We keep getting asked for an autonomous survey vehicle that two people can run from a small boat, mostly for mine clearance and harbour survey. I'd like us to build one, about 20 a year. It works at 300 m in salt water, surveys at 3 knots and can do 5, and runs 24 hours at an average draw of 175 W. Our chargers and bench supplies are made for 48 V systems, and sealing has to be IP68. If everything shuts off it must float, and the crew must find it at night. They also need to stop it by hand from outside, and to charge it and copy data without opening it.

It travels in a van rack, so keep it within 3 m long, 350 mm wide and 400 mm high, fins and all. Keep it under 95 kg. Two people carry it, so each grip takes 420 N. For service it should come apart into pieces of 30 kg at most, because often there is one technician in a plain workshop. The sensors are already picked: four side-scan arrays with a 530 x 66 mm face, a forward-looking sonar of 122 x 122 x 62 mm, a gap-filling sonar of 80 x 54 x 109 mm and a Doppler log 90 mm across and 42 high. The last three look out of the front part, ahead or down.

On money: the mechanical parts, without sensors, computers and batteries, should stay near €25,000 a vehicle, and I can't put more than about €5,000 into one-off set-up. How it's made and who makes it is up to you.

# The design

**What 300 m and 24 hours ask for**

- Sea pressure: 1025 × 9.81 × 300 = 3.0 MPa.
- Energy: 175 W × 24 h = 4,200 Wh.
- At 5 knots (2.57 m/s) the dynamic pressure is 3.4 kPa. With an assumed drag coefficient of 0.3 on 0.033 m² of hull section, drag is 34 N.
- Everything must weigh less than the water it displaces, so wall thickness is a buoyancy question as much as a strength one.

**Decisions**

1. **A slim hull in five sections.** There is a flooded nose, three dry tubes and a tail. One long battery tube would need one joint fewer. But ten cell blocks weigh 18.2 kg, its tube about 10 kg and its two arrays 2.2 kg. With frames and deck that passes 30 kg. Two batteries of five blocks keep the heaviest section near 24 kg by estimate.

2. **The cells set the bore.** A block is 12 cells in series and two in parallel, which suits a 48 V line. Its 24 cells fill the lower half of the hull, where their weight helps roll stability. The outermost cell reaches a radius of 89.9 mm, so the bore is 186 mm and the hull 205 mm. Ten blocks of 423 Wh give 4,230 Wh.

3. **Thin bays between thick belts.** The tubes are 6061-T6. Bays have 5.5 mm of wall, where hoop stress is 3.0 × 102.5 / 5.5 = 56 MPa. Outside screws go into belts of 9.5 mm, in blind holes 7.1 mm deep that would break through a bay. A 9.5 mm wall all along would add 7.9 kg, and the vehicle would sink. Collapse is estimated at about 9 MPa.

4. **Joints that turn only a ring.** Threading one tube into the next would turn a whole section and wind up its leads. Instead a lock ring turns on its own section's neck, held by a flat wire, and draws in the next section on M199 x 1.5. Each spigot has two O-rings, and a pin clocks it. Depth pushes the joints together.

5. **A flooded nose.** A dry nose would have to hold 3 MPa in a flattened shape. A flooded one needs only a 5.5 mm PA12 shell and window. The sonars and lamp hang from a sheet frame on the bulkhead, and the log has its own bracket. Cast foam lifts 1.45 × (1025/400 − 1) = 2.3 kg, more than the whole reserve of buoyancy.

6. **One propeller, driven directly.** At 50% efficiency, 34 N at 2.57 m/s asks for 175 W at the shaft. The motor gives 1.5 N m at 2,200 rpm, or 346 W. A pitch of 96 mm advances 3.5 m/s without slip. The 140 mm propeller stays inside the hull's outline.

7. **Two barriers on the shaft.** A balanced face seal meets the sea. Behind it lie an oil room and a lip seal rated for the full depth. Pressure on the 14 mm sleeve pushes in with 154 mm² × 3.0 = 462 N, and the propeller adds 34 N. The forward one of two 6000 ball bearings, of hardened 440C, carries the sum.

8. **Four fins, each with its own servo.** Two linked pairs would save two servos but couldn't cancel the propeller's roll. A fin of 0.005 m² makes about 17 N at 5 knots; I design for 40 N. With the force up to 12 mm off the axis, the hinge needs 0.5 N m. The servo and its 20:30 gears give 3 N m. Travel is 25° each way, with a solid stop near 30°.

9. **A sail for what must stay above water.** It stands 100 mm over the hull and holds the antennas and a strobe that shines to both sides. A separate small battery feeds the strobe and radio.

10. **Printed, turned and cut, not moulded.** At 20 a year and €5,000 of set-up, moulds are out. Curved wet parts are printed in nylon powder.

**How each family is made**

- Tubes, joint rings, lock rings, bulkhead and cones: turned 6061-T6, then milled and anodised. The tubes have no welds.
- Nose shell, window, sail base and cap, fins, propeller: PA12, nylon powder.
- Decks, nose frame, log bracket, socket bridges: laser-cut 5052-H32, 3 mm (bracket 5 mm), bent where needed.
- Rack frames and steadies: acetal, milled or turned.
- Shafts and seal sleeve: 316, turned and ground.
- Servo core, saddles, straps, handles: milled 6061-T6. The upper straps are welded to the saddles.
- Fin cartridges and glands, end plates, motor mount, camera port: turned 6061-T6.
- Gears: brass and C45 steel, hobbed. Trim weights and plates: laser-cut 316. Sail lantern and camera window: acrylic, milled and turned.
- Bought: motor, servos, sensors, computers, cell blocks, bearings, seals, connectors, six zinc anodes.

**Leads through joints**

Each battery rack ends in one keyed socket with 8 power and 48 signal contacts. Slack loops let a joint open 150 mm to reach the plug. Most leads cross above the decks. Two charge sockets sit to port, Ethernet and the vacuum valve to starboard, all sunk below the skin. A magnetic switch to port, worked through the hull, opens the key line and stops the vehicle. A second one, to starboard, works the strobe and radio, which on the first would go dark with the vehicle.

**Order of assembly**

1. Build the fin cartridges and the end cone with its shaft and seals on the bench; fill the oil room.
2. Fit them to the tail cone, then gears, motor and servo core.
3. Build each rack on its joint ring.
4. Fit ports, arrays, sail and leak tape to the open tubes. Slide each rack in from aft and screw its ring fast.
5. Close the hull from the tail forward: plug the leads, enter spigot and pin, turn the lock ring.
6. Fit bulkhead, log, frame, sensors and nose shell, then saddles, fins and propeller.
7. Draw a vacuum to prove the seals, then trim in sea water.

For service, an open joint leaves both sections whole, with their racks fixed.

**Check against the brief**

- Length under 3 m: met, 2,700 mm, or 2,854 mm with the sixth blocks.
- Width under 350 mm: met, 304 mm across the fins.
- Height under 400 mm: met, 202 + 152 = 354 mm from sail top to lower fin.
- Mass under 95 kg: met, 82.5 kg specified. It floats only below 83.1 kg, so the specified mass stays 0.6 kg under that. The estimate is 81.6 kg, and the first vehicle must be weighed. The sixth blocks bring the estimate to about 88 kg, and the longer hull then lifts barely more than that.
- Floats when off: missed. Dry, it has a reserve of about 1.5 kg, which is to be tested, but there is no drop weight, so 1.5 litres of leakage sinks it. On a leak alarm it drives itself up. Some of the steel ballast must become a drop weight outside the hull, which the strobe's battery releases on a leak alarm or if the main line fails, but not on a stop by hand; its size has to be worked out.
- Pieces under 30 kg: about 24 kg by estimate, or 27 kg with a sixth block, to be weighed.
- 300 m and IP68: to be pressure-tested. The face seal's room must be checked against the supplier's sheet.
- 3 and 5 knots: to be tested.
- 24 hours at 175 W: missed. New cells give 4,230 / 175 = 24.2 h on paper, with nothing left for ageing or cold water. With every sensor at its most I expect about 18 h. Each battery needs a sixth block: 12 × 423 / 175 = 29.0 h. That adds 154 mm and about 6 kg, but only 0.033 × 0.154 × 1025 = 5.2 kg of lift, so some ballast must come out, and buoyancy and trim must be worked out again.
- 48 V: met for the line, which runs from 36 to 50.4 V. The chargers' end voltage must suit 12 cells in series, which is to be checked.
- Two grips of 420 N: strength to be tested, carrying load missed. Both saddles carry the same handle, since with one at the front only the second person would need a sling. At 82.5 kg the front handle bears 431 N and the rear one 378 N. With the sixth blocks even an equal share is 88 × 9.81 / 2 = 432 N. So the grips must be proved for more than 420 N, and the buyer must be asked whether two people may carry that, or mass must come off. The bars are strong enough: the front one sees 431 × 112 / 4 / 375 = 32 MPa, and 6061-T6 yields at about 240 MPa. The welds and straps under both are still to be load-tested.
- Sensors: met for size, with places for four faces of 530 x 66 mm, the sonars of 122 x 122 x 62 and 80 x 54 x 109 mm, and the log of 90 x 42 mm. What the 5.5 mm nylon window costs the forward sonar in range is to be tested.
- Charge and data from outside: met, through the sunk sockets.
- Stop from outside: to be tested. The switch sits about 20 mm inside the skin, close to a strap, so the magnet's reach must be proved. The same goes for the strobe's switch opposite. Neither can be seen from outside, so both places must be marked on the paint, or a magnet held to the wrong side puts out the strobe and stops nothing.
- Found at night: missed for a long night. A strobe is fitted, its range to be tested. It has a magnetic switch of its own, so it stays on if the main line fails or the vehicle is stopped by hand. But the small battery holds 10.8 × 3.5 = 38 Wh, which the radio's 4 W alone drain in 9.5 h, short of a long night. It needs a larger pack, or a radio that sleeps between calls. The strobe does not come on with the vehicle, so the crew turns it on and sees it flash before launch, and turns it off ashore.
- Cost: not costed. Before release the mechanical parts must be priced against €25,000 and the set-up against €5,000. Printing, plain turning and laser-cut sheet serve it, and no part needs a metal mould; the nose foam is cast in its own shell round a core.
- Other weak spots: the sail's acrylic lantern moves 0.3 mm against its base with heat, so it is bonded with an elastic polyurethane adhesive. The lower fin hangs 50 mm below the hull, so the vehicle comes with a cradle, whose padded chocks hold the keel 60 mm up. On it the sail's top stands 60 + 102.5 + 202 = 365 mm high, which still suits the van rack. The cradle itself is still to be drawn.

The model that follows doesn't yet have the sixth blocks, the drop weight or a night-long supply for strobe and radio, and they hold up its release.

design.py (build123d, millimetres) builds the pieces and their assembly, and ends with product, the parts list, where each made piece names the folder of its shop programs. Its other words: bodies: what moves as one, the first standing still; joins: how the copies of a body hold; joints: a tree, each at 0 in the pose drawn; couples: gears, screws, belts and cables; cables: drawn only; order: each copy with the way it comes from, and how far; show: about six seconds of the product at work; yearly: how many are made in a year; spec: the ratings, loads, sizes and flows of such a product; drives: what moves each axis; balances: it walks, flies, swims or balances. Part 1 of 4:

FILE: design.py
"""Two-person modular survey AUV of the 300 m class, in its long form with two batteries.

Pieces are placed in the vehicle's frame: stations run aft from the nose tip along x, port is -y, and z = 0 is the hull's axis.
 Round pieces are built along their own z.
Angles round the hull run from starboard (0) over the top (90). Turned outlines are rows of (z, diameter)."""

import functools
import math

from build123d import *


# ---------------------------------------------------------------- hull
LENGTH = 2700
HULL_D = 205
HULL_R = HULL_D / 2
BAY_D, BELT_D, BELT_W, BAY_RAMP = 194, 186, 16, 15  # bays of wall 5.5, which collapse at about 90 bar, between belts of wall 9.5
JOINTS = (400, 990, 1570, 2330)
TOP, KEEL = 90, 270
LOCK_W, LOCK_GAP = 27, 1.2  # between two sections' shoulders, and from each to the lock ring
LOCK_THREAD, LOCK_PITCH = 199, 1.5  # M199x1.5 on each section's forward neck
THREAD_EASE = 0.15  # each anodised thread is cut so far off its basic diameters; of a pair's 0.3 of play the coat takes 0.12
LOCK_MALE, LOCK_FEMALE, LOCK_THREAD_FROM = LOCK_THREAD - THREAD_EASE, LOCK_THREAD + THREAD_EASE, 2.7
SPANNER_HOLE, SPANNER_HOLES = 4, 6
# A lock ring is a union nut: it turns on the plain aft neck of its own section, where a flat wire in a groove of each keeps it
SWIVEL_D, SWIVEL_BORE = 199, 199.3
WIRE_AT, WIRE_W, WIRE_T, WIRE_D, WIRE_PLAY, WIRE_SLOT_L = -9.8, 3, 1.6, 197.5, 0.2, 30  # the wire is fed in through a slot in the lock ring
# Each joint ring, and with it its rack, is screwed into its own tube. The heads stand in holes of the neck, outside the O-rings and under the lock ring
RING_SCREW_AT, RING_SCREW_ANGLES, RING_SCREW_L, RING_SCREW_HOLE, RING_TAP, RING_DRILL = -8, (30, 150, 270), 4, 6, 4.8, 5.8
FLANGE_W, FLANGE_D = 5, 196.6  # the tube ends bear on this flange
NECK_L = (LOCK_W - FLANGE_W) / 2
NECK_RELIEF_W, NECK_RELIEF_D = 2.5, 196.8
# A section's mouth is wider than the O-rings, and its two lands are stepped: both O-rings grip in the last 6 mm, while the thread pulls over 8.3 mm.
MOUTH_D, LANDS, LAND_RAMP = 191, ((15, 188.5), (25.5, BELT_D)), 3.5  # each land's start and bore
SPIGOT_L, SPIGOT_PLAY, RING_BORE, RING_ROOM = 37.5, 0.16, 162, (17, 175)
CORD, CORD_SET, GROOVE_W, GROOVE_DEPTH = 3.53, 3, 4.8, 2.8  # O-rings AS568-262, so far along their lands
KEY_D, KEY_L, KEY_AT, PIN_FOOT, KEY_ANGLE, PIN_GRIP = 4, 8, 11, 90.2, TOP, 0.02  # clocking pins, which enter 2 mm before the thread bites
NOTCH_W, NOTCH_L, NOTCH_FLARE = 4.1, 10.8, 2
MARK_D, MARK_DEPTH, MARK_AT, MARK_ANGLE = 5, 0.3, 20, 135  # dimples that face each other when two sections are clocked
ROD_R, ROD_ANGLES, ROD_DEPTH = 85.5, (0, 180, 240, 300), 10  # tie rods of the racks
BELT_TAP, BELT_DRILL, BELT_GRIP, WASHER_T, TOOTHED_T = 6, 7.1, 4.9, 0.8, 0.5  # blind M4 holes in the belts, and their screws' reach
KEEL_BOND_D, KEEL_BOND_R = 10, HULL_R - 0.2  # a spot face, cut after coating, on which a toothed washer joins each tube to its anode
PLUG_D, PLUG_LEAD_IN, PLUG_FOOT, PLUG_GROOVES, PLUG_GROOVE_D = 14, 0.8, 86, (95.2, 98.4), 11.6  # feed-throughs of arrays and sail, for O-ring cord 1.5
PENETRATOR_D, PENETRATOR_TOP = 20, 112
# Service ports lie sunk in the flanks, under the hull's line. Charge sockets are on the port side, and are larger and keyed otherwise than the network's
PORTS_AT, PORT_SEAT_R, PORT_FLANGE_H, PORT_L, PORT_ROOM = (472, 1070), 98, 3.5, 22, 2
SMALL_PORT, LARGE_PORT = (16, 23), (20, 28)  # fine thread and flange
PORTS = [(PORTS_AT[0], 340, SMALL_PORT), (PORTS_AT[0], 200, LARGE_PORT), (PORTS_AT[1], 235, LARGE_PORT), (PORTS_AT[1], 305, SMALL_PORT)]  # Ethernet, charge, charge, vacuum
EDGE_BREAK, BREAK_LAND, RIM_STEP = 0.4, 0.4, 10  # the rim of each recess is broken all round, down to a land above its seat; degrees from point to point
TAPE_FROM, TAPE_ARC, TAPE_T = 90, 4, 0.5  # a water-sensing tape lies on each tube's keel, from its lobby to its aft end

# ---------------------------------------------------------------- nose
NOSE_END, NOSE_WALL = JOINTS[0] - LOCK_W / 2 - 0.4, 5.5
NOSE_ROWS = [  # station, half width, keel, widest line, crown, fullness
    (0, 24, -18, -7, 3, 2.2), (2, 42, -31, -7, 11, 2.2), (6, 58, -44, -7, 19, 2.3), (14, 74, -57, -6, 28, 2.3), (28, 87, -70, -6, 38, 2.4),
    (48, 96, -82, -5, 50, 2.4), (75, 100.5, -92, -4, 64, 2.3), (105, 102, -98, -3, 78, 2.2), (140, HULL_R, -101.5, -2, 90, 2.1),
    (180, HULL_R, -HULL_R, -1, 98.5, 2), (220, HULL_R, -HULL_R, 0, 102, 2), (250, HULL_R, -HULL_R, 0, HULL_R, 2), (NOSE_END, HULL_R, -HULL_R, 0, HULL_R, 2)]
ROOM_R = HULL_R - NOSE_WALL
NOSE_ROOM = [  # the flooded room
    (5.5, 22, -17, -7, 1, 2.2), (7.5, 40, -29, -7, 8, 2.2), (11.5, 55, -41, -7, 15, 2.3), (19, 70, -53, -6, 24, 2.3), (32, 82, -65, -6, 33, 2.4),
    (50, 90.5, -77, -5, 44, 2.4), (76, 95, -86.5, -4, 58, 2.3), (106, 96.5, -92.5, -3, 72, 2.2), (140, ROOM_R, -96, -2, 84, 2.1),
    (180, ROOM_R, -ROOM_R, -1, 93, 2), (220, ROOM_R, -ROOM_R, 0, 96.5, 2), (250, ROOM_R, -ROOM_R, 0, ROOM_R, 2), (NOSE_END + 2, ROOM_R, -ROOM_R, 0, ROOM_R, 2)]
VISOR_LIP = [(-10, 23), (55, 25), (160, 45)]  # the sonar window from the side: its upper edge, out to the wing tip
VISOR_CHEEK = [(160, 38), (125, 27), (92, 12), (74, -20), (67, -60)]
VISOR_CHIN = (-10, -84)
MODEM_AT, MODEM_D, MODEM_BASE_D, MODEM_SEAT, MODEM_STEP, MODEM_TOP = 285, 44, 56, 97, 121, 162
MODEM_PAD_D, MODEM_PAD_FOOT, MODEM_SCREW_R, MODEM_SCREWS = 64, 90, 17, 3
VENT_AT, VENT_D = 350, 18
COLLAR_D, COLLAR_BORE, COLLAR_END = 195, 180, -35  # carries the nose shell
PLATE_FRONT, PLATE_BACK, PLATE_TAP = -14, 4, 10.5  # the bulkhead's plate
BULKHEAD_FACE = JOINTS[0] + PLATE_FRONT
SHELL_SCREW_AT, SHELL_SCREW_ANGLES, SHELL_SCREW_SEAT = 377, (45, 135, 225, 315), 102.2
WET_LANE = 32  # height of the wet leads
WET_SOCKETS = [(-65, WET_LANE), (-39, WET_LANE), (-13, WET_LANE), (13, WET_LANE), (39, WET_LANE), (0, 62)]
WET_THREAD, WET_STUD_L, WET_HEX_H, WET_PLUG_L = 12, 22, 10, 33
DEPTH_SENSOR_AT, NOSE_ANODE_AT = (65, WET_LANE), (38, 62)
SHEET_T, BEND_R = 3, 4  # most sheet pieces
TRAY_TOP, TRAY_W, TRAY_FOOT, TRAY_FROM, TRAY_TO = 15, 100, -42, 158, 376  # nose frame
TONGUE_FROM, TONGUE_W, EAR_TOP, EAR_TIP = 70, 76, 0, 74
TRAY_SCREWS = [(side * 65, z) for side in (-1, 1) for z in (-10, -32)]
SENSOR_TOP = TRAY_TOP - SHEET_T
SONAR_AT, SONAR_R, SONAR_BACK, SONAR_W, SONAR_H = 100, 70, 52, 122, 62  # forward-looking sonar
LAMP_AT, LAMP_D, LAMP_H = 178, 40, 106
GAP_AT, GAP_L, GAP_W, GAP_H = 230, 54, 80, 109  # gap-filling sonar
LOG_AT, LOG_TOP, LOG_D, LOG_H, LOG_LEAD = 312, -53, 90, 42, (0, 13)  # Doppler log, which also gives the altitude
LOG_SCREWS = [(x, y) for x in (-27, 27) for y in (-27, 27)]
BRACKET_T, BRACKET_R, BRACKET_W, BRACKET_FROM, BRACKET_TOP, BRACKET_SCREWS = 5, 6, GAP_W, 274, -8, [(-25, -20), (25, -20)]  # it shares the gap sonar's tunnel in the foam
SONAR_SCREWS, SONAR_LEAD = [(x, y) for x in (-15, 30) for y in (-27, 27)], (42, -10)
GAP_SCREWS, GAP_LEAD = [(x, y) for x in (-18, 18) for y in (-28, 28)], (0, 22)
LAMP_SCREWS = [(0, -16), (0, 16)]
LEAD_D, LEAD_H, LEAD_HOLE = 12, 27, 21  # each hole lets a wet plug through
SENSOR_SCREWS = [(at + x, y) for at, holes in ((SONAR_AT, SONAR_SCREWS), (LAMP_AT, LAMP_SCREWS), (GAP_AT, GAP_SCREWS)) for x, y in holes]
SENSOR_LEADS = [(SONAR_AT + SONAR_LEAD[0], SONAR_LEAD[1]), (LAMP_AT, 0), (GAP_AT + GAP_LEAD[0], GAP_LEAD[1]), (LOG_AT + LOG_LEAD[0], LOG_LEAD[1])]
PROBE_D, PROBE_FROM, PROBE_L, PROBE_Z = 33, 172, 104, -4  # sound velocity probe and pinger
CLIP_AT, CLIP_W, CLIP_T, CLIP_DROP = (214, 260), 12, 1.5, 28
PROBE_Y = TRAY_W / 2 + CLIP_T + PROBE_D / 2
FOAM_FROM, FOAM_TO, FOAM_CLEAR, FOAM_ROOF = 76, 356, 2, 42  # buoyancy foam round the sensors
FRAME_FOAM = (268, 372)  # more of it in the frame's channel
FOAM_VENT_D, FOAM_VENT_Z, FOAM_VENT_SLOPE = 8, 52, 10.5  # lets the air out of the bow
ANODE_D, ANODE_H, ANODE_WEB = 30, 10, 4
BOND_D, BOND_DEPTH, BOND_WASHER = 12, 0.5, (5.3, 10, 0.6)  # a spot face, cut after anodising, and a toothed washer join the anodes to bulkhead and cone

# ---------------------------------------------------------------- camera, in the keel
CAMERA_AT, CAMERA_THREAD, CAMERA_SPOT_D, CAMERA_SPOT_R, CAMERA_SEAL_T = 472, 30, 44, 101.5, 2
CAMERA_SEAL, CAMERA_NEST_D, CAMERA_NEST_R = (31, 39), 39.3, 100  # a nest in the spot face centres the bonded seal within 0.15
CAMERA_D, CAMERA_L, CAMERA_PORT_D, CAMERA_PORT_H, CAMERA_STUD_L = 22, 44, 42, 14, 9
GLASS_D, GLASS_T, GLASS_SEAT, GLASS_GROOVE = 30, 9, 2, (3, 2.7, 26.9)
GLASS_CLIP_T, GLASS_CLIP_D = 1.2, 31.4  # groove for circlip DIN 472, size 30
GLASS_LEAD_IN, GLASS_MOUTH_D = 20, 31.1  # the window's O-ring, 30.9 across, meets a lead-in to ISO 3601-2 at the mouth and another behind the clip's groove

# ---------------------------------------------------------------- arrays, saddles and sail
ARRAYS, ARRAY_ANGLES = (1015, 1595), (-25, 205)
ARRAY_L, ARRAY_W, ARRAY_FACE = 530, 66, 122
ARRAY_LEAD, ARRAY_SCREWS, ARRAY_SCREW_L = 50, (110, 450), 16
ARRAY_SEAT = HULL_R - BELT_GRIP + ARRAY_SCREW_L - WASHER_T
SEAT_R = HULL_R + 0.05  # of what lies on the hull
SADDLES, SADDLE_L, SADDLE_W, SADDLE_TOP = (570, 2215), 160, 44, 110
SADDLE_R = HULL_R + 0.5
STRAP_PITCH, STRAP_W = 96, 20
LINER_T, LINER_SQUEEZE, SHIM_T = 1.5, 0.25, 1  # washers between the lugs set the squeeze
STRAP_R = HULL_R + LINER_T - LINER_SQUEEZE
STRAP_T, STRAP_SCREW_Y, LUG_TIP, LUG_H, LUG_FILLET = 3, 113.5, 119, 10, 3
LUG_TOP = SHIM_T / 2 + LUG_H
LINER_WRAP, SADDLE_CORNER, SADDLE_CHANNEL, EDGE = 82, 4, STRAP_W + 0.4, 1
HANDLE_L, HANDLE_H, HANDLE_T, HANDLE_POST, HANDLE_BAR, HANDLE_CORNER = 148, 52, 10, 18, 15, 8
HANDLE_EDGE, HANDLE_SCREW = 3, (HANDLE_L - HANDLE_POST) / 2
HANDLE_SCREW_SEAT, HANDLE_TAP = SADDLE_R, 12
SAIL_BASE = [(82, 1576, 1966, 57, 27, 16), (112, 1606, 1945, 43, 16, 11), (143, 1626, 1929, 38, 15, 10)]  # height, nose, tail, half widths: most, nose, tail
SAIL_LANTERN = [SAIL_BASE[-1], (178, 1646, 1913, 34, 14, 9)]
SAIL_CAP = [SAIL_LANTERN[-1], (190, 1654, 1907, 32, 13, 9), (198, 1667, 1903, 27, 11, 8), (202, 1686, 1900, 20, 9, 7)]
SAIL_ROOM = [(80, 1624, 1926, 44, 12, 7), (137, 1636, 1920, 33, 10, 6)]  # flooded
SAIL_AT, SAIL_CORNER, SAIL_WIDEST = 1780, 4, 0.45
SAIL_SCREWS, SAIL_SCREW_L, SAIL_NICHE_D = (-171, 162), 12, 14  # in niches at toe and heel
SAIL_SCREW_SEAT = HULL_R - BELT_GRIP + SAIL_SCREW_L - WASHER_T
FLUTES, FLUTE_D, FLUTE_DEPTH = (-100, -30, 40), 8, 0.4  # upright lines on the lantern's flanks
OVAL_X, OVAL_L, OVAL_W, OVAL_DEPTH = 6, 64, 16, 1.5  # the recess in the cap's crown
POT_L, POT_W, POT_TOP, POT_LIP = 140, 38, 190, 2  # the potted pocket
STROBE_L, STROBE_W, STROBE_X, STROBE_Z, STROBE_HOLES = 76, 28, -2, 161, [(-33, -9), (33, -9)]  # it stands upright, with lamps on both faces
STROBE_SOCKET, STROBE_LUG = (-33, 5), (8, 10)
GNSS_X, GNSS_W, GNSS_H, WHIP_X, WHIP_D, WHIP_H = -20, 25, 8, 46, 10, 44
SAIL_LEAD, SAIL_LEAD_HOLE, SAIL_COLUMN = -58, 7, 30  # the penetrator under the sail

# ---------------------------------------------------------------- racks
CELL_D, CELL_PITCH, CELL_ROWS, BLOCK_L, BLOCKS = 21.2, 22, (8, 7, 6, 3), 72, 5  # 24 cells of size 21700
CELL_RISE = CELL_PITCH * math.sqrt(3) / 2
BLOCK_LEAD = -28
FRAME_R, FRAME_TOP, FRAME_T, FRAME_POCKET, FRAME_TAP = 92.5, 8, 10, 2.5, 11
DRAIN_L, DRAIN_W, DRAIN_AT = 28, 8, (0, -93.5)  # a notch in each frame and steady passes water and the leak tape
FRAME_WINDOWS, FRAME_WINDOW = [(-34, -38), (34, -38)], (52, 40, 12)
BLOCK_PLAY = 0.2  # spacers bear the tie rods' load, so the cells bear none
FRAME_PITCH = BLOCK_L + BLOCK_PLAY + FRAME_T - 2 * FRAME_POCKET
RACK_ENDS = [joint - SPIGOT_L for joint in JOINTS[1:]]
BATTERY_ROD, CONTROL_ROD, CONTROL_PITCH, CONTROL_FRAMES = 445, 615, 272, 3
RACK_L = [BLOCKS * FRAME_PITCH + FRAME_T] * 2 + [(CONTROL_FRAMES - 1) * CONTROL_PITCH + FRAME_T]
STEADY_D, STEADY_BORE, STEADY_T = BELT_D - 0.3, 158, 8  # a ring that seats each rack's front in a belt
STEADIES = [end - length - STEADY_T for end, length in zip(RACK_ENDS, RACK_L)]
SPACER_D, SPACER_WALL, ROD_WASHER_T, ROD_NUT_H = 9, 1.5, 1, 6.2
WEIGHT_T, WEIGHT_R, WEIGHT_TOP, WEIGHTS = 10, 91, -48, 4  # fixed ballast
TRIM_T, TRIM_PLATES = 3, {0: 1, 2: 5}  # loose plates on the front of the first and the last rack
DECK_W, DECK_SCREW_Y, DECK_END = 170, 78, 0.2
DECK_TOP = FRAME_TOP + SHEET_T
BATTERY_DECK_FRAMES = (0, 3, 5)
BOARD_T, STANDOFF_L, STANDOFF_D = 1.6, 10, 4.2
BOARD_Z = FRAME_TOP + STANDOFF_L
# Bought electronics: rack, x from the rack's end, y, length, width, height, sockets
UNITS = {
    "Modem board": (0, -255, 28, 80, 70, 26, 2), "Network switch": (0, -178, 28, 70, 84, 24, 8), "Payload computer": (0, -62, 28, 108, 90, 42, 2),
    "Sonar electronics": (1, -100, 28, 170, 90, 42, 7),
    "Inertial unit": (2, -490, 0, 110, 90, 48, 1), "Radio": (2, -378, -38, 84, 62, 24, 4), "Beacon battery": (2, -378, 38, 84, 56, 24, 5),
    "Vehicle computer": (2, -268, 0, 120, 110, 42, 7), "Motor controller": (2, -47, 0, 76, 70, 28, 3)}
UNIT_FOOT, UNIT_FLANGE, UNIT_SHELF, UNIT_SOCKET_TOP = 2, 8, 16, 18
FANS, FAN_W, FAN_T, FAN_FEET = [(-130, 28), (-200, 28), (-200, 0)], 40, 10, [(0, -25), (0, 25)]  # one stirs the air of each section
REEDS_AT, REED_FEET = [(-140, -70), (-140, 70)], [(-16, 0), (16, 0)]  # the port switch stops the vehicle, the starboard one works strobe and radio
# Boards: length, width, holes and sockets
BUS_L, BUS_W, BUS_AT = 380, 48, (-RACK_L[0] / 2, -58)
BUS_HOLES = [(x, y) for x in (-176, -98, -21, 98, 176) for y in (-19, 19)]
BUS_INPUTS = [((k - (BLOCKS - 1) / 2) * FRAME_PITCH, 17) for k in range(BLOCKS)]
BUS_SOCKETS = [(44, -4), (58, -4), (-150, -4), (160, -4), (168, -4), (-114, -17)]  # line in and out, charge, signals in and out, beacon charger
PAYLOAD_L, PAYLOAD_W, PAYLOAD_AT = 96, 84, (-345, 28)
PAYLOAD_HOLES = [(x, y) for x in (-43, 43) for y in (-37, 37)]
PAYLOAD_SOCKETS = [*[(-36, y) for y in (-24, -8, 8, 24)], (20, -35), (-20, -35), (38, -16), (38, 14), (20, 35), (-20, 35)]
POWER_L, POWER_W, POWER_AT = 104, 110, (-138, 4)
POWER_HOLES = [(x, y) for x in (-47, 47) for y in (-50, 50)]
POWER_SOCKETS = [(-40, -32), (40, -32), (43, 4), (-42, 12), (-42, 32), (-8, -47), (-20, 47), (10, 47), (30, 47), (-26, -47)]
POWER_CONVERTERS, DECK_PAD_W = [(-18, 10), (17, 10)], 25  # a soft pad under each leads its heat into the deck
LEAK_SOCKETS = [(-6, -71), (6, -71)]  # for the leak line and the tube's tape
LEAK_OUTLINE = [(-49, -68), (49, -68), (49, -78), (30, -87), (10, -91.7), (-10, -91.7), (-30, -87), (-49, -78)]  # its lower edge follows the floor

# A bridge behind each battery rack carries one socket for all that leaves the rack: MIL-DTL-38999 series III, shell 25, insert 4
BRIDGE_OUTLINE = [(92, -7), (92, 7), (30, 76), (-30, 76), (-92, 7), (-92, -7), (-74, -7), (-40, 21), (40, 21), (74, -7)]
SECTION_Z, SECTION_FLANGE, SECTION_FLANGE_T, SECTION_BACK_D, SECTION_BACK_L = 48, 46, 3, 37, 12
SECTION_THREAD, SECTION_PITCH, SECTION_FRONT_L, SECTION_PLUG_D, SECTION_PLUG_L = 41.3, 2.54, 22, 48, 48  # 1.625 inch, triple start
SECTION_SCREWS = [(x, y) for x in (-19.05, 19.05) for y in (-19.05, 19.05)]

# ---------------------------------------------------------------- tail
TAIL_FROM = JOINTS[3] + FLANGE_W / 2
SHOULDER_AT, SHOULDER_R, SHOULDER_SLOPE, NECK_R, NECK_SLOPE = 2360, 260, 34, 150, 7  # the cone: two arcs and a straight
CONE_SPLIT, CONE_END, SEAL_PLATE_T = 2583, 2637, 3
CORE_SEAT, FIN_ROOM_D, FIN_ROOM_END, MOTOR_ROOM_D, MOTOR_ROOM_FROM, MOTOR_SEAT = 2378, 122, 2468, 88, 2496, 2514
END_THREAD, END_THREAD_FROM, END_SEAL_D, END_SEAL_FROM = 48, 2555, 50, 2567  # M48x1.5
END_GROOVES, SMALL_GROOVE_W, END_GROOVE_D = (2571, 2577), 2.7, 46.8  # for O-ring cord 2
PROP_BEARING, PROP_BEARING_SPAN, PROP_FLOAT = (10, 26, 8), 20, 0.3  # ball bearings 6000 and their end float
# Balanced face seal EN 12756 KB 010: seat bore 21, room 26, working length 40, and a step from 10 to 14 that lies 18 from the seat's floor
FACE_SEAT, FACE_CUP_BORE, FACE_HEAD_D, FACE_ROOM_D, FACE_L, FACE_STEP = (12, 21, 7), 19, 24, 26, 40, 18
BACKING_BORE, BACKING_T = 16.5, 3  # the shoulder behind the seat: 70 mm2 of it bear 450 N at 300 m
PROP_SEAL, PROP_SEAL_AT, THROAT_D = (10, 16, 4), 2596, 10.5  # the second barrier, for the full depth too
OIL_ROOM_AT, OIL_ROOM_D, OIL_ROOM_L = 2601, 28, 8  # between the seals: 3.5 ml of oil under 2 ml of air, which takes up heat and weep
OIL_PLUG, OIL_PLUG_SEAT, OIL_PLUG_SPOT, OIL_PLUG_ANGLES = (5, 8), 26, 11, (TOP, KEEL)  # to fill, bleed and drain it
SLEEVE_D, SLEEVE_COLLAR, SLEEVE_END = 14, (22, 5), 2665.5  # a sleeve makes the seal's step, and its collar sets the working length
SLEEVE_GROOVE, SLEEVE_HOLE = (1.5, 12.4), 4.1  # for O-ring cord 1.5, so far into the collar; the drive pin's hole
PLATE_SCREW_R, PLATE_SCREWS, BEARING_PLATE_D, BEARING_PLATE_T, END_TAP = 17, 3, 44, 3, 6.5
SHAFT_FROM, SHAFT_TO, SHAFT_COLLAR, SHAFT_FLAT, SHAFT_FLAT_L = 2539, 2684, 13, 4, 10
DRIVE_PIN_AT, DRIVE_PIN_D, DRIVE_PIN_L, PROP_PLAY = 2660.5, 4, 24, 0.2  # a cross pin holds the sleeve, drives the propeller and takes its thrust
DRIVE_PIN_SINK = 5.2  # the hole's mouths are countersunk, since the seals pass them
PROP_WASHER, PROP_LOCK = (6.4, 12, 1.6), (6.5, 10.8, 1.8)  # they are clamped on the shaft's end, not on the hub
MOTOR_D, MOTOR_L, MOTOR_PILOT, MOTOR_SHAFT, MOTOR_SCREW_R, MOTOR_LEAD = 63, 62, 30, 8, 22, (-23, 45)
MOUNT_T, MOUNT_SCREW_R, INSIDE_TAP, DIAGONALS = 6, 37, 8, (45, 135, 225, 315)
MOTOR_FACE = MOTOR_SEAT - MOUNT_T
HUB_D, HUB_L, JAW_L = 25, 11, 12  # jaw coupling, size 12
PROP_FROM, PROP_AT, PROP_PITCH, BLADES = 2641.5, 2664, 96, 3
FACE_FLOOR = OIL_ROOM_AT + OIL_ROOM_L + BACKING_T
FACE_AT, SLEEVE_FROM, FACE_END = FACE_FLOOR + FACE_SEAT[2], FACE_FLOOR + FACE_STEP, FACE_FLOOR + FACE_L
OIL_PLUG_AT = OIL_ROOM_AT + OIL_ROOM_L / 2
PROP_HUB = [(PROP_FROM, 49), (2664, 43), (2686, 31), (LENGTH, 17)]
BLADE_ROWS = [(14, 22, 7), (28, 30, 6), (42, 34, 4), (55, 31, 2.8), (65, 21, 2), (70, 9, 1.6)]  # radius, chord, thickness
TAIL_ANODE_AT, TAIL_ANODE_ANGLES, TAIL_ANODE_SEAT = 2405, (225, 315), 88

# ---------------------------------------------------------------- fins: z is the distance from the hull's axis
FIN_AT, FIN_ANGLES, FIN_RANGE = 2450, (90, 180, 270, 0), 25
FIN_NAMES = ("upper rudder", "port plane", "lower rudder", "starboard plane")
FIN_TIP = 152
FIN_ROWS = [(66, -86, 41), (FIN_TIP, 12, 58)]  # z, leading edge, trailing edge
FIN_THICK, FIN_GAP, FIN_SCREW_Z, FIN_PLAY = 0.16, 2, 110, 0.3
AXIS_Z = FIN_TIP
FIN_SHAFT_D, FIN_SHAFT_FOOT, FIN_SHAFT_TOP, TANG_T, TANG_FROM, FIN_FLAT = 8, 45, 124, 5.5, 96, 3  # cold-drawn bar
CARTRIDGE_SEAT, CARTRIDGE_FOOT, CARTRIDGE_D, CARTRIDGE_FLANGE, CARTRIDGE_TOP = 78, 59, 24, 40, 80.5
CARTRIDGE_GROOVE, CARTRIDGE_GROOVE_D, CARTRIDGE_SCREW_R, CARTRIDGE_TAP = 72, 20.8, 15.5, 7.5
FIN_BEARING, FIN_BEARING_Z, FIN_SEAL = (8, 16, 5), 71.5, (8, 14, 4)  # ball bearings 688
GLAND_TOP, GLAND_FOOT, GLAND_GROOVE, GLAND_RECESS = 84, 76.7, (80, 2, 10.4), (78, 13)
SPIGOT_GROOVE_W, SPIGOT_GROOVE_D = 2, 18.4  # for O-ring cord 1.5
CLIP_GROOVE_D, CLIP_GROOVE_W, CLIP_GROOVE_Z = 6, 0.75, CARTRIDGE_FOOT - 0.85  # for DIN 6799, size 6, with end float
SEAL_RAMP, CLIP_RAMP_D = 30, 6.6  # each step of the shaft that a seal must climb is a ramp, which begins inside the lip's 7.4
STOP_R, STOP_W, STOP_L, STOP_ARC, STOP_SWING = 10, 3, 5, 14, 30  # a lug on the cartridge, in a slot of the wheel
MODULE, PINION_TEETH, WHEEL_TEETH, BACKLASH, GEAR_Z, GEAR_W = 1, 20, 30, 0.1, 52.5, 5
WHEEL_HUB_D, WHEEL_SCREW_Z = 14, 48.5
SERVO_X = -MODULE * (PINION_TEETH + WHEEL_TEETH) / 2
SERVO_L, SERVO_W, SERVO_FOOT, SERVO_TOP, SERVO_EAR, SERVO_EAR_T, SERVO_OFFSET = 40, 20, 12, 49, 39, 2.5, -10  # standard servo case
SERVO_HOLES = [(SERVO_OFFSET + x, y) for x in (-24, 24) for y in (-5, 5)]
SERVO_PLAY, SERVO_TAP = 0.1, 7  # the case's ends lie in a milled slot, which sets the gears' mesh
SERVO_LEAD_Z, SERVO_GROMMET, CHANNEL_W, CHANNEL_L = 18.5, (3.4, 6, 3), 8, 24  # the lead leaves the output's end near the foot, in a channel that is open to the side
SPLINE_TEETH, SPLINE_D, SPLINE_ROOT = 25, 5.9, 5.4  # servo spline 25T
CORE_END, CORE_ARM_T, CORE_ARM_W, CORE_SCREW_R, CORE_POST = 2444, 6, 14, 70, 6
CORE_W, CORE_FILLET, CORE_PILOT_D, CORE_PILOT_L = 28, 8, FIN_ROOM_D - 0.12, 3
TAIL_BOARD_W, TAIL_HOLES = 76, [(x, y) for x in (-33, 33) for y in (-33, 33)]
TAIL_SOCKETS = [(0, 28), (28, 0), (0, -28), (-28, 0), (-19, 31), (19, 31), (19, -31), (-19, -31)]
TAIL_BOARD_AT = CORE_SEAT - CORE_ARM_T - CORE_POST
TAIL_CONVERTER, CORE_PAD_W = (0, 5), 36  # a soft pad behind the servos' converter leads its heat into the core


# ---------------------------------------------------------------- helpers
def polar(r, angle):
    return r * math.cos(math.radians(angle)), r * math.sin(math.radians(angle))


def station(x):
    """The place of a round piece on the hull's axis: its z points aft, its y up."""
    return Location(Plane.YZ.offset(x))


def radial(z, angle, r=0):
    """A place on a round piece whose z points outward, and whose x runs along the piece."""
    return Location(Plane(origin=(*polar(r, angle), z), x_dir=(0, 0, 1), z_dir=(*polar(1, angle), 0)))


def on_hull(x, angle, r=0):
    return station(0) * radial(x, angle, r)


def section(outside, inside=None):
    """Half the section of a turned piece. A third number in a row is the radius of the arc that ends there, + if convex."""
    inside = inside or [(outside[0][0], 0), (outside[-1][0], 0)]
    rows = [*outside, *inside[::-1], outside[0]]
    with BuildSketch(Plane.XZ) as sketch:
        with BuildLine():
            for a, b in zip(rows, rows[1:]):
                ends = (a[1] / 2, a[0]), (b[1] / 2, b[0])
                if len(b) > 2:
                    RadiusArc(*ends, -b[2])
                elif ends[0] != ends[1]:
                    Line(*ends)
        make_face()
    return sketch.sketch


def band(z, width, bore, outer):
    """The section of a plain ring or groove."""
    return section([(z, outer), (z + width, outer)], [(z, bore), (z + width, bore)])


def mirrored(rows, about):
    """The rows, followed by their mirror image about z = about."""
    return [*rows, *[(2 * about - z, d) for z, d in rows[::-1]]]


UP = (Align.CENTER, Align.CENTER, Align.MIN)
DOWN = (Align.CENTER, Align.CENTER, Align.MAX)
FLIP = Rot(180, 0, 0)
PITCH = {3: 0.5, 4: 0.7, 5: 0.8, 6: 1}
CLEARANCE = {3: 3.4, 4: 4.5, 5: 5.5}


def drill_depth(d, depth):
    return depth + 3 * PITCH[d]


def tapped(d, depth):
    """A blind tapped hole from z = 0 down: the thread, then the tap drill and its point."""
    core, end = d - PITCH[d], drill_depth(d, depth)
    with BuildPart(mode=Mode.PRIVATE) as hole:
        revolve(section([(-end - 0.3 * core, 0), (-end, core), (-depth, core), (-depth, d), (0, d)]), Axis.Z)
    return hole.part


def countersunk(d, depth, above=0):
    """A hole for an ISO 10642 screw whose head ends at z = 0."""
    head, bore = 2.24 * d, CLEARANCE[d]
    with BuildPart(mode=Mode.PRIVATE) as hole:
        revolve(section([(-depth, bore), ((bore - head) / 2, bore), (0, head), (above, head)]), Axis.Z)
    return hole.part


def bore(d, depth, above=0):
    """A flat-bottomed hole from z = above down to -depth."""
    return Solid.make_cylinder(d / 2, depth + above, Plane.XY.offset(-depth))


REAM_ROOM = 0.6


def dowel_hole(d, length):
    """A reamed hole from z = 0 up; the drill goes a little deeper."""
    return bore(d, 0, length) + bore(round(d - 0.2, 1), REAM_ROOM)


def cut(tool, places):
    """Takes the tool out of the piece that is being built, at each place."""
    with Locations(*places):
        add(tool, mode=Mode.SUBTRACT)


# ---------------------------------------------------------------- hull joints and tubes
NECK = [(0, LOCK_MALE - 2), (1, LOCK_MALE), (NECK_L, LOCK_MALE), (NECK_L, HULL_D - 0.6), (NECK_L + 0.3, HULL_D)]
SWIVEL = [(0, SWIVEL_D - 1), (0.5, SWIVEL_D), (NECK_L, SWIVEL_D), *NECK[3:]]
WIRE_OUTER_D = WIRE_D + 2 * WIRE_T
SWIVEL_GROOVE = (WIRE_AT - WIRE_PLAY, WIRE_W + WIRE_PLAY, WIRE_D - WIRE_PLAY / 2)  # place from the joint's middle, width, floor
LOCK_GROOVE = (WIRE_AT, WIRE_W + WIRE_PLAY, WIRE_OUTER_D + WIRE_PLAY)
RING_SCREW_SEAT = (MOUTH_D - SPIGOT_PLAY) / 2
(OUTER_AT, OUTER_D), (INNER_AT, INNER_D) = LANDS
SOCKET = [(0, MOUTH_D + 1), (0.5, MOUTH_D), (OUTER_AT - LAND_RAMP, MOUTH_D), (OUTER_AT, OUTER_D), (INNER_AT - LAND_RAMP, OUTER_D), (INNER_AT, INNER_D)]
SPIGOT = [(FLANGE_W / 2, FLANGE_D), *[(FLANGE_W / 2 + z, d - SPIGOT_PLAY) for z, d in (
    (0, MOUTH_D), (OUTER_AT - LAND_RAMP, MOUTH_D), (OUTER_AT - 2, OUTER_D), (INNER_AT - LAND_RAMP, OUTER_D), (INNER_AT - 2, INNER_D))],
    (SPIGOT_L - 2, INNER_D - SPIGOT_PLAY), (SPIGOT_L, INNER_D - 1.6)]
GROOVES = [(FLANGE_W / 2 + z + CORD_SET - GROOVE_W / 2, d - 2 * GROOVE_DEPTH) for z, d in LANDS]
RING_MOUTH = [(SPIGOT_L - 1, RING_BORE), (SPIGOT_L, RING_BORE + 2)]
RING_OUTSIDE = mirrored([(-z, d) for z, d in SPIGOT[::-1]], 0)
RING_INSIDE = mirrored([(-z, d) for z, d in RING_MOUTH[::-1]], 0)
LOCK_HALF = LOCK_W / 2 - LOCK_GAP
LOCK_OUTSIDE = mirrored([(-LOCK_HALF, HULL_D - 0.8), (0.4 - LOCK_HALF, HULL_D)], 0)
LOCK_INSIDE = [(-LOCK_HALF, SWIVEL_BORE + 0.6), (0.3 - LOCK_HALF, SWIVEL_BORE), (LOCK_THREAD_FROM, SWIVEL_BORE), (LOCK_THREAD_FROM, LOCK_FEMALE), (LOCK_HALF - 0.5, LOCK_FEMALE), (LOCK_HALF, LOCK_FEMALE + 1)]
BULKHEAD_OUTSIDE = [(COLLAR_END, COLLAR_D - 2), (COLLAR_END + 1, COLLAR_D), (-LOCK_W / 2, COLLAR_D), (-LOCK_W / 2, SWIVEL_D - 2), (1 - LOCK_W / 2, SWIVEL_D),
                    (-FLANGE_W / 2 - 1.2, SWIVEL_D), (-FLANGE_W / 2, FLANGE_D), *SPIGOT]
BULKHEAD_FRONT = [(COLLAR_END, COLLAR_BORE + 2), (COLLAR_END + 1, COLLAR_BORE), (PLATE_FRONT, COLLAR_BORE), (PLATE_FRONT, 0)]
BULKHEAD_BACK = [(PLATE_BACK, 0), (PLATE_BACK, RING_BORE), *RING_MOUTH]
ROD_HOLES = [polar(ROD_R, angle) for angle in ROD_ANGLES]
TUBE_FROM = [joint + FLANGE_W / 2 for joint in JOINTS[:3]]
TUBE_L = [b - a - FLANGE_W for a, b in zip(JOINTS, JOINTS[1:])]
TUBE_PORTS = [PORTS[:2], PORTS[2:], []]
TUBE_LEADS = [[], *[[(start + ARRAY_LEAD, angle) for angle in ARRAY_ANGLES] for start in ARRAYS]]
TUBE_LEADS[2].append((SAIL_AT + SAIL_LEAD, TOP))
ARRAY_SCREW_PLACES = [[(start + x, angle) for angle in ARRAY_ANGLES for x in ARRAY_SCREWS] for start in ARRAYS]
SAIL_SCREW_PLACES = [(SAIL_AT + x, TOP) for x in SAIL_SCREWS]
STEADY_BELTS = [x + STEADY_T / 2 for x in STEADIES]
KEEL_ANODES = [(x, KEEL) for x in (STEADY_BELTS[0], *[start + ARRAY_SCREWS[1] for start in ARRAYS])]
TUBE_SCREWS = [places + [anode] for places, anode in zip(([], ARRAY_SCREW_PLACES[0], ARRAY_SCREW_PLACES[1] + SAIL_SCREW_PLACES), KEEL_ANODES)]
# Each tube's forward end is a thick lobby, in which all its fittings are plugged by hand before the next section closes it
LOBBY_ENDS = [CAMERA_AT + 25, *[x + BELT_W / 2 for x in STEADY_BELTS[1:]]]
BELTS = [[KEEL_ANODES[0][0]], [KEEL_ANODES[1][0]], [SAIL_SCREW_PLACES[1][0], KEEL_ANODES[2][0]]]


def bays(k):
    """Where a tube's wall is thin, from its forward end."""
    ends = [LOBBY_ENDS[k], *[x + side * BELT_W / 2 for x in BELTS[k] for side in (-1, 1)], RACK_ENDS[k] - 1]
    return [(a - TUBE_FROM[k], b - TUBE_FROM[k]) for a, b in zip(ends[::2], ends[1::2])]


def bay_rows(k):
    return [row for a, b in bays(k) for row in ((a, BELT_D), (a + BAY_RAMP, BAY_D), (b - BAY_RAMP, BAY_D), (b, BELT_D))]


def notch_outline():
    """The flared notch that takes a clocking pin; the section's end is at x = 0."""
    with BuildSketch() as sketch:
        SlotOverall(2 * NOTCH_L, NOTCH_W)
        RegularPolygon(NOTCH_W / 2 + NOTCH_FLARE, 4)
    return sketch.sketch


def key_notch():
    with BuildPart(mode=Mode.PRIVATE) as notch:
        extrude(Pos(0, 0, PIN_FOOT) * notch_outline(), HULL_R - PIN_FOOT, dir=(0, 0, 1))
    return notch.part


def mark():
    with BuildPart(mode=Mode.PRIVATE) as dimple:
        revolve(section([(-MARK_DEPTH - 0.3 * MARK_D, 0), (-MARK_DEPTH, MARK_D), (1, MARK_D)]), Axis.Z)
    return dimple.part


def port(d, spot):
    """A hole through the wall, under its spot face at z = 0."""
    return bore(d, 12) + bore(spot, 0, 5)


def rim(at, d, seat):
    """Where the break meets the wall of a recess at this station: angles round the recess, and distances from the hull's axis."""
    rows = []
    for angle in range(0, 360, RIM_STEP):
        x, y = polar(d / 2, angle)
        skin_r = HULL_R - SHOULDER_R + math.sqrt(SHOULDER_R ** 2 - max(at + x - SHOULDER_AT, 0) ** 2)
        rows.append((angle, max(math.sqrt(skin_r ** 2 - y ** 2) - EDGE_BREAK, seat + BREAK_LAND)))
    return rows


def rim_break(at, d, seat):
    """A funnel of 45 degrees that follows the rim of a recess over the curved skin; z = 0 is the seat."""
    with BuildPart(mode=Mode.PRIVATE) as funnel:
        for z in (seat + BREAK_LAND / 2, HULL_R + 1):
            with BuildSketch(Plane.XY.offset(z - seat)):
                with BuildLine():
                    points = [polar(d / 2 + z - height, angle) for angle, height in rim(at, d, seat)]
                    add(Edge.make_spline(list(map(Vector, points)), periodic=True, parameters=list(range(len(points) + 1))))
                make_face()
        loft(ruled=True)
    return funnel.part


def tube(k):
    length, ends, joint = TUBE_L[k], mirrored(SOCKET, TUBE_L[k] / 2), JOINTS[k + 1] - TUBE_FROM[k]

    def at(places, r=HULL_R):
        return [radial(x - TUBE_FROM[k], angle, r) for x, angle in places]

    with BuildPart(mode=Mode.PRIVATE) as piece:
        revolve(section(NECK + [(length - z, d) for z, d in SWIVEL[::-1]], ends[:len(SOCKET)] + bay_rows(k) + ends[len(SOCKET):]), Axis.Z)
        revolve(band(NECK_L - NECK_RELIEF_W, NECK_RELIEF_W, NECK_RELIEF_D, HULL_D), Axis.Z, mode=Mode.SUBTRACT)
        revolve(band(joint + SWIVEL_GROOVE[0], *SWIVEL_GROOVE[1:], HULL_D), Axis.Z, mode=Mode.SUBTRACT)
        cut(bore(RING_SCREW_HOLE, 10), [radial(joint + RING_SCREW_AT, angle, HULL_R) for angle in RING_SCREW_ANGLES])
        cut(key_notch(), [radial(z, KEY_ANGLE) for z in (0, length)])
        cut(mark(), [radial(z, MARK_ANGLE, HULL_R) for z in (MARK_AT, length - MARK_AT)])
        cut(bore(4, BELT_TAP, 1) + bore(4 - PITCH[4], BELT_DRILL), at(TUBE_SCREWS[k]))
        cut(bore(KEEL_BOND_D, 0, 1), at([KEEL_ANODES[k]], KEEL_BOND_R))
        if TUBE_LEADS[k]:
            cut(bore(PLUG_D, 12) + Solid.make_cone(PLUG_D / 2, PLUG_D / 2 + PLUG_LEAD_IN + 1, PLUG_LEAD_IN + 1, Plane.XY.offset(-PLUG_LEAD_IN)), at(TUBE_LEADS[k]))
        for x, angle, (d, flange) in TUBE_PORTS[k]:
            cut(port(d, flange + PORT_ROOM), at([(x, angle)], PORT_SEAT_R))
            cut(rim_break(x, flange + PORT_ROOM, PORT_SEAT_R), at([(x, angle)], PORT_SEAT_R))
    return piece.part


def make_forward_tube():
    with BuildPart() as piece:
        add(tube(0))
        for tool in (port(CAMERA_THREAD, CAMERA_SPOT_D), rim_break(CAMERA_AT, CAMERA_SPOT_D, CAMERA_SPOT_R)):
            cut(tool, [radial(CAMERA_AT - TUBE_FROM[0], KEEL, CAMERA_SPOT_R)])
        cut(bore(CAMERA_NEST_D, 0, 5), [radial(CAMERA_AT - TUBE_FROM[0], KEEL, CAMERA_NEST_R)])
    return piece.part


def make_battery_tube():
    with BuildPart() as piece:
        add(tube(1))
    return piece.part


def make_control_tube():
    with BuildPart() as piece:
        add(tube(2))
    return piece.part

def make_joint_ring():
    with BuildPart() as piece:
        revolve(section(RING_OUTSIDE, RING_INSIDE), Axis.Z)
        revolve(band(-RING_ROOM[0], 2 * RING_ROOM[0], RING_BORE - 1, RING_ROOM[1]), Axis.Z, mode=Mode.SUBTRACT)
        for z, floor in GROOVES:
            for start in (z, -z - GROOVE_W):
                revolve(band(start, GROOVE_W, floor, HULL_D), Axis.Z, mode=Mode.SUBTRACT)
        cut(dowel_hole(KEY_D - PIN_GRIP, KEY_L), [radial(z, KEY_ANGLE, PIN_FOOT) for z in (-KEY_AT, KEY_AT)])
        cut(bore(3, RING_TAP) + bore(3 - PITCH[3], RING_DRILL), [radial(RING_SCREW_AT, angle, RING_SCREW_SEAT) for angle in RING_SCREW_ANGLES])
        cut(tapped(5, ROD_DEPTH + 2), [Pos(x, y, side * SPIGOT_L) * turn for x, y in ROD_HOLES for side, turn in ((1, Rot()), (-1, FLIP))])
    return piece.part


def make_lock_ring():
    with BuildPart() as piece:
        revolve(section(LOCK_OUTSIDE, LOCK_INSIDE), Axis.Z)
        revolve(band(*LOCK_GROOVE[:2], MOUTH_D, LOCK_GROOVE[2]), Axis.Z, mode=Mode.SUBTRACT)
        with BuildSketch(Plane(radial(WIRE_AT + LOCK_GROOVE[1] / 2, KEEL, HULL_R))):
            SlotOverall(WIRE_SLOT_L, LOCK_GROOVE[1], rotation=90)
        extrude(amount=-6, mode=Mode.SUBTRACT)
        cut(bore(SPANNER_HOLE, 5, 1), [radial(0, k * 360 / SPANNER_HOLES, HULL_R) for k in range(SPANNER_HOLES)])
        cut(bore(3, 5, 1), [radial(0, KEEL, HULL_R)])  # for the set screw that locks the ring
    return piece.part


BULKHEAD_ROOM = (PLATE_BACK + 1, RING_ROOM[0] - PLATE_BACK - 1)
BULKHEAD_TAPS = [*TRAY_SCREWS, *BRACKET_SCREWS, NOSE_ANODE_AT]


def make_nose_bulkhead():
    with BuildPart() as piece:
        revolve(section(BULKHEAD_OUTSIDE, BULKHEAD_FRONT + BULKHEAD_BACK), Axis.Z)
        revolve(band(*BULKHEAD_ROOM, RING_BORE - 1, RING_ROOM[1]), Axis.Z, mode=Mode.SUBTRACT)
        for z, floor in GROOVES:
            revolve(band(z, GROOVE_W, floor, HULL_D), Axis.Z, mode=Mode.SUBTRACT)
        revolve(band(*SWIVEL_GROOVE, HULL_D), Axis.Z, mode=Mode.SUBTRACT)
        cut(dowel_hole(KEY_D - PIN_GRIP, KEY_L), [radial(KEY_AT, KEY_ANGLE, PIN_FOOT)])
        cut(bore(5, 10, 1), [radial(SHELL_SCREW_AT - JOINTS[0], angle, COLLAR_D / 2) for angle in SHELL_SCREW_ANGLES])
        cut(bore(WET_THREAD, PLATE_BACK - PLATE_FRONT), [Pos(x, y, PLATE_BACK) for x, y in [*WET_SOCKETS, DEPTH_SENSOR_AT]])
        cut(tapped(5, PLATE_TAP), [Pos(x, y, PLATE_FRONT) * FLIP for x, y in BULKHEAD_TAPS])
        cut(bore(BOND_D, BOND_DEPTH), [Pos(*NOSE_ANODE_AT, PLATE_FRONT) * FLIP])
        cut(tapped(5, ROD_DEPTH + 2), [Pos(x, y, SPIGOT_L) for x, y in ROD_HOLES[2:]])
    return piece.part


def glass_lead_in(z, d):
    """The rows of a cone that narrows from this diameter at z to the window's bore."""
    return [(z - (d - GLASS_D) / 2 / math.tan(math.radians(GLASS_LEAD_IN)), GLASS_D), (z, d)]


CAMERA_PORT_OUTSIDE = [(-CAMERA_STUD_L, CAMERA_THREAD - 2), (1 - CAMERA_STUD_L, CAMERA_THREAD), (0, CAMERA_THREAD), (0, CAMERA_PORT_D), (CAMERA_PORT_H - 3, CAMERA_PORT_D), (CAMERA_PORT_H, CAMERA_PORT_D - 4)]
CAMERA_PORT_INSIDE = [(-CAMERA_STUD_L, CAMERA_D), (GLASS_SEAT, CAMERA_D), (GLASS_SEAT, GLASS_D), *glass_lead_in(CAMERA_PORT_H, GLASS_MOUTH_D)]
CLIP_LEAD_IN = glass_lead_in(GLASS_SEAT + GLASS_T, GLASS_CLIP_D)
CAMERA_RELIEF, CAMERA_FLATS, CAMERA_FLAT_H = (-2.5, 2.5, 27.8), 38, 8
GLASS_OUTSIDE = mirrored([(0, GLASS_D - 1.1), (0.5, GLASS_D - 0.1)], GLASS_T / 2)


def make_camera_port():
    with BuildPart() as piece:
        revolve(section(CAMERA_PORT_OUTSIDE, CAMERA_PORT_INSIDE), Axis.Z)
        revolve(band(*CAMERA_RELIEF, CAMERA_THREAD + 1), Axis.Z, mode=Mode.SUBTRACT)
        revolve(band(GLASS_SEAT + GLASS_T, GLASS_CLIP_T + 0.1, CAMERA_D, GLASS_CLIP_D), Axis.Z, mode=Mode.SUBTRACT)
        revolve(section(CLIP_LEAD_IN), Axis.Z, mode=Mode.SUBTRACT)
        with Locations((0, 0, CAMERA_PORT_H)), GridLocations(0, CAMERA_FLATS + 4, 1, 2):
            Box(CAMERA_PORT_D, 4, CAMERA_FLAT_H, align=DOWN, mode=Mode.SUBTRACT)
    return piece.part


def make_camera_window():
    with BuildPart() as piece:
        revolve(section(GLASS_OUTSIDE), Axis.Z)
        revolve(band(*GLASS_GROOVE, GLASS_D), Axis.Z, mode=Mode.SUBTRACT)
    return piece.part


# ---------------------------------------------------------------- nose
def even(rows, count=30):
    """Rows at even steps, on curves that pass through the given ones and never overshoot them."""
    steps = [math.hypot(b[0] - a[0], max(abs(v - u) for u, v in zip(a[1:5], b[1:5]))) for a, b in zip(rows, rows[1:])]
    rates = [[(v - u) / step for u, v in zip(a, b)] for a, b, step in zip(rows, rows[1:], steps)]
    slopes = [rates[0], *([2 * p * q / (p + q) if p * q > 0 else 0 for p, q in zip(a, b)] for a, b in zip(rates, rates[1:])), rates[-1]]
    out = []
    for i in range(count):
        run, k = i * sum(steps) / (count - 1), 0
        while k < len(steps) - 1 and run > steps[k]:
            run, k = run - steps[k], k + 1
        t, h = run / steps[k], steps[k]
        out.append([(1 + 2 * t) * (1 - t) ** 2 * a + t * (1 - t) ** 2 * h * p + t * t * (3 - 2 * t) * b + t * t * (t - 1) * h * q for a, b, p, q in zip(rows[k], rows[k + 1], slopes[k], slopes[k + 1])])
    return out


def nose_body(rows):
    """A smooth body through rounded sections."""
    wires = []
    for x, half, keel, mid, crown, fullness in even(rows):
        points = []
        for k in range(32):
            c, s = polar(1, k * 360 / 32 - 90)
            reach = (abs(c) ** fullness + abs(s) ** fullness) ** (-1 / fullness)
            points.append(Vector(x, half * c * reach, mid + (crown - mid if s > 0 else mid - keel) * s * reach))
        wires.append(Wire([Edge.make_spline(points, periodic=True, parameters=list(range(33)))]))
    return Solid.make_loft(wires)


@functools.cache
def nose_skin():
    return nose_body(NOSE_ROWS) - nose_body(NOSE_ROOM)


def visor_outline():
    with BuildSketch() as sketch:
        with BuildLine():
            Polyline(VISOR_CHEEK[-1], VISOR_CHIN, *VISOR_LIP, VISOR_CHEEK[0])
            Spline(*VISOR_CHEEK)
        make_face()
    return sketch.sketch


@functools.cache
def visor():
    with BuildPart(mode=Mode.PRIVATE) as prism:
        extrude(Plane.XZ * visor_outline(), HULL_D, both=True)
    return prism.part


MODEM_HOLES = [polar(MODEM_SCREW_R, 60 + k * 360 / MODEM_SCREWS) for k in range(MODEM_SCREWS)]

FLOOD_D, FLOOD_HOLES = 12, [on_hull(x, KEEL + side * 30, HULL_R) for x in (PROBE_FROM - 35, VENT_AT) for side in (-1, 1)]


def make_nose_shell():
    with BuildPart() as piece:
        add(nose_skin())
        add(visor(), mode=Mode.SUBTRACT)
        cut(bore(COLLAR_D + 0.6, NOSE_END - JOINTS[0] - COLLAR_END + 2, 1), [station(NOSE_END)])
        with Locations((MODEM_AT, 0, MODEM_PAD_FOOT)):
            Cylinder(MODEM_PAD_D / 2, MODEM_SEAT - MODEM_PAD_FOOT + 0.2, align=UP)
        cut(bore(MODEM_BASE_D + 0.6, 0, 10) + bore(LEAD_HOLE, 10), [Pos(MODEM_AT, 0, MODEM_SEAT)])
        cut(bore(CLEARANCE[4], 10), [Pos(MODEM_AT + x, y, MODEM_SEAT) for x, y in MODEM_HOLES])
        cut(bore(VENT_D, 10, 1), [on_hull(VENT_AT, TOP, HULL_R)])
        for x, d in ((LAMP_AT, LAMP_D + 3), (LOG_AT, LOG_D + 6)):  # openings for the sensors that look down
            cut(bore(d, 24, 1), [on_hull(x, KEEL, HULL_R)])
        with BuildSketch(Plane.XY.offset(-HULL_R - 1)):
            with Locations((GAP_AT, 0)):
                RectangleRounded(GAP_L + 3, GAP_W + 3, 7)
        extrude(amount=22, mode=Mode.SUBTRACT)
        cut(bore(FLOOD_D, 10, 1), FLOOD_HOLES)
        cut(countersunk(5, 8, 1), [on_hull(SHELL_SCREW_AT, angle, SHELL_SCREW_SEAT) for angle in SHELL_SCREW_ANGLES])
    return piece.part


def make_sonar_window():
    with BuildPart() as piece:
        add(nose_skin())
        add(visor(), mode=Mode.INTERSECT)
    return piece.part


def make_nose_frame():
    """A channel with two ears, bent from one blank."""
    outer, half = BEND_R + SHEET_T, TRAY_W / 2
    with BuildPart() as piece:
        with BuildSketch(Plane.YZ.offset(TRAY_FROM)):
            with Locations((0, TRAY_TOP - half)):
                RectangleRounded(TRAY_W, TRAY_W, outer)
                RectangleRounded(TRAY_W - 2 * SHEET_T, TRAY_W - 2 * SHEET_T, BEND_R, mode=Mode.SUBTRACT)
            with Locations((0, TRAY_FOOT - half)):
                Rectangle(2 * TRAY_W, TRAY_W, mode=Mode.SUBTRACT)
        extrude(amount=TRAY_TO - TRAY_FROM)
        with BuildSketch(Plane.XY.offset(SENSOR_TOP)):
            with Locations((TONGUE_FROM, 0)):
                Rectangle(TRAY_FROM - TONGUE_FROM, TONGUE_W, align=(Align.MIN, Align.CENTER))
        extrude(amount=SHEET_T)
        with BuildSketch(Plane.XY.offset(TRAY_FOOT)):
            with BuildLine():
                Line((TRAY_TO, half), (BULKHEAD_FACE - outer, half))
                RadiusArc((BULKHEAD_FACE - outer, half), (BULKHEAD_FACE - SHEET_T, half + BEND_R), -BEND_R)
                Polyline((BULKHEAD_FACE - SHEET_T, half + BEND_R), (BULKHEAD_FACE - SHEET_T, EAR_TIP), (BULKHEAD_FACE, EAR_TIP), (BULKHEAD_FACE, half + BEND_R))
                RadiusArc((BULKHEAD_FACE, half + BEND_R), (BULKHEAD_FACE - outer, half - SHEET_T), outer)
                Polyline((BULKHEAD_FACE - outer, half - SHEET_T), (TRAY_TO, half - SHEET_T), (TRAY_TO, half))
            make_face()
            mirror(about=Plane.XZ)
        extrude(amount=EAR_TOP - TRAY_FOOT, dir=(0, 0, 1))
        cut(bore(CLEARANCE[4], SHEET_T), [Pos(x, y, TRAY_TOP) for x, y in SENSOR_SCREWS])
        cut(bore(LEAD_HOLE, SHEET_T), [Pos(x, y, TRAY_TOP) for x, y in SENSOR_LEADS])
        cut(bore(CLEARANCE[5], SHEET_T), [station(BULKHEAD_FACE) * Pos(y, z) for y, z in TRAY_SCREWS])
        cut(bore(CLEARANCE[4], TRAY_W), [Pos(x, -half, PROBE_Z - CLIP_DROP) * Rot(90, 0, 0) for x in CLIP_AT])
    return piece.part


def make_log_bracket():
    """An angle that holds the Doppler log on the bulkhead."""
    length, height = BULKHEAD_FACE - BRACKET_FROM, BRACKET_TOP - LOG_TOP
    with BuildPart() as piece:
        with BuildSketch(Plane.XZ):
            with Locations((BRACKET_FROM, BRACKET_TOP)):
                RectangleRounded(2 * length, 2 * height, BRACKET_R + BRACKET_T)
                RectangleRounded(2 * (length - BRACKET_T), 2 * (height - BRACKET_T), BRACKET_R, mode=Mode.SUBTRACT)
                Rectangle(length, height, align=(Align.MIN, Align.MAX), mode=Mode.INTERSECT)
        extrude(amount=BRACKET_W / 2, both=True)
        cut(bore(CLEARANCE[4], 0, BRACKET_T), [Pos(LOG_AT + x, y, LOG_TOP) for x, y in LOG_SCREWS])
        cut(bore(LEAD_HOLE, 0, BRACKET_T), [Pos(*SENSOR_LEADS[3], LOG_TOP)])
        cut(bore(CLEARANCE[5], BRACKET_T), [station(BULKHEAD_FACE) * Pos(y, z) for y, z in BRACKET_SCREWS])
    return piece.part


# ---------------------------------------------------------------- saddles and handle
def strap_outline():
    with BuildSketch() as sketch:
        Circle(STRAP_R + STRAP_T)
        Rectangle(2 * LUG_TIP, 2 * LUG_TOP)
        fillet(sketch.vertices().filter_by(lambda corner: corner.Y > 1 and abs(corner.X) < STRAP_SCREW_Y), LUG_FILLET)
        Circle(STRAP_R, mode=Mode.SUBTRACT)
        with Locations((0, SHIM_T / 2)):
            Rectangle(2 * HULL_D, HULL_D, align=(Align.CENTER, Align.MAX), mode=Mode.SUBTRACT)
    return sketch.sketch


def make_strap():
    """Half a band with solid lugs; 550 N in a screw bends it with 160 MPa."""
    with BuildPart() as piece:
        extrude(Plane.YZ * strap_outline(), STRAP_W / 2, both=True)
        cut(bore(CLEARANCE[5], LUG_H), [Pos(0, side * STRAP_SCREW_Y, LUG_TOP) for side in (-1, 1)])
    return piece.part


def make_strap_liner():
    """Fine-ribbed rubber, so that its squeeze asks only about 550 N of the strap's lugs; drawn plain"""
    with BuildPart() as piece:
        with BuildSketch(Plane.XZ.rotated((-LINER_WRAP, 0, 0))):
            with Locations((0, STRAP_R - LINER_T / 2)):
                Rectangle(STRAP_W, LINER_T)
        revolve(axis=Axis.X, revolution_arc=2 * LINER_WRAP)
    return piece.part


def make_saddle():
    """TIG-welded to two straps."""
    with BuildPart() as piece:
        with BuildSketch(Plane.XY.offset(SADDLE_TOP)):
            RectangleRounded(SADDLE_L, SADDLE_W, SADDLE_CORNER)
        extrude(amount=-12)
        chamfer(piece.edges().group_by(Axis.Z)[-1], EDGE)
        Cylinder(SADDLE_R, SADDLE_L, rotation=(0, 90, 0), mode=Mode.SUBTRACT)
        with GridLocations(STRAP_PITCH, 0, 2, 1):
            Cylinder(STRAP_R + STRAP_T, SADDLE_CHANNEL, rotation=(0, 90, 0), mode=Mode.SUBTRACT)
        cut(countersunk(5, 10, 2), [Pos(side * HANDLE_SCREW, 0, HANDLE_SCREW_SEAT) * FLIP for side in (-1, 1)])
    return piece.part
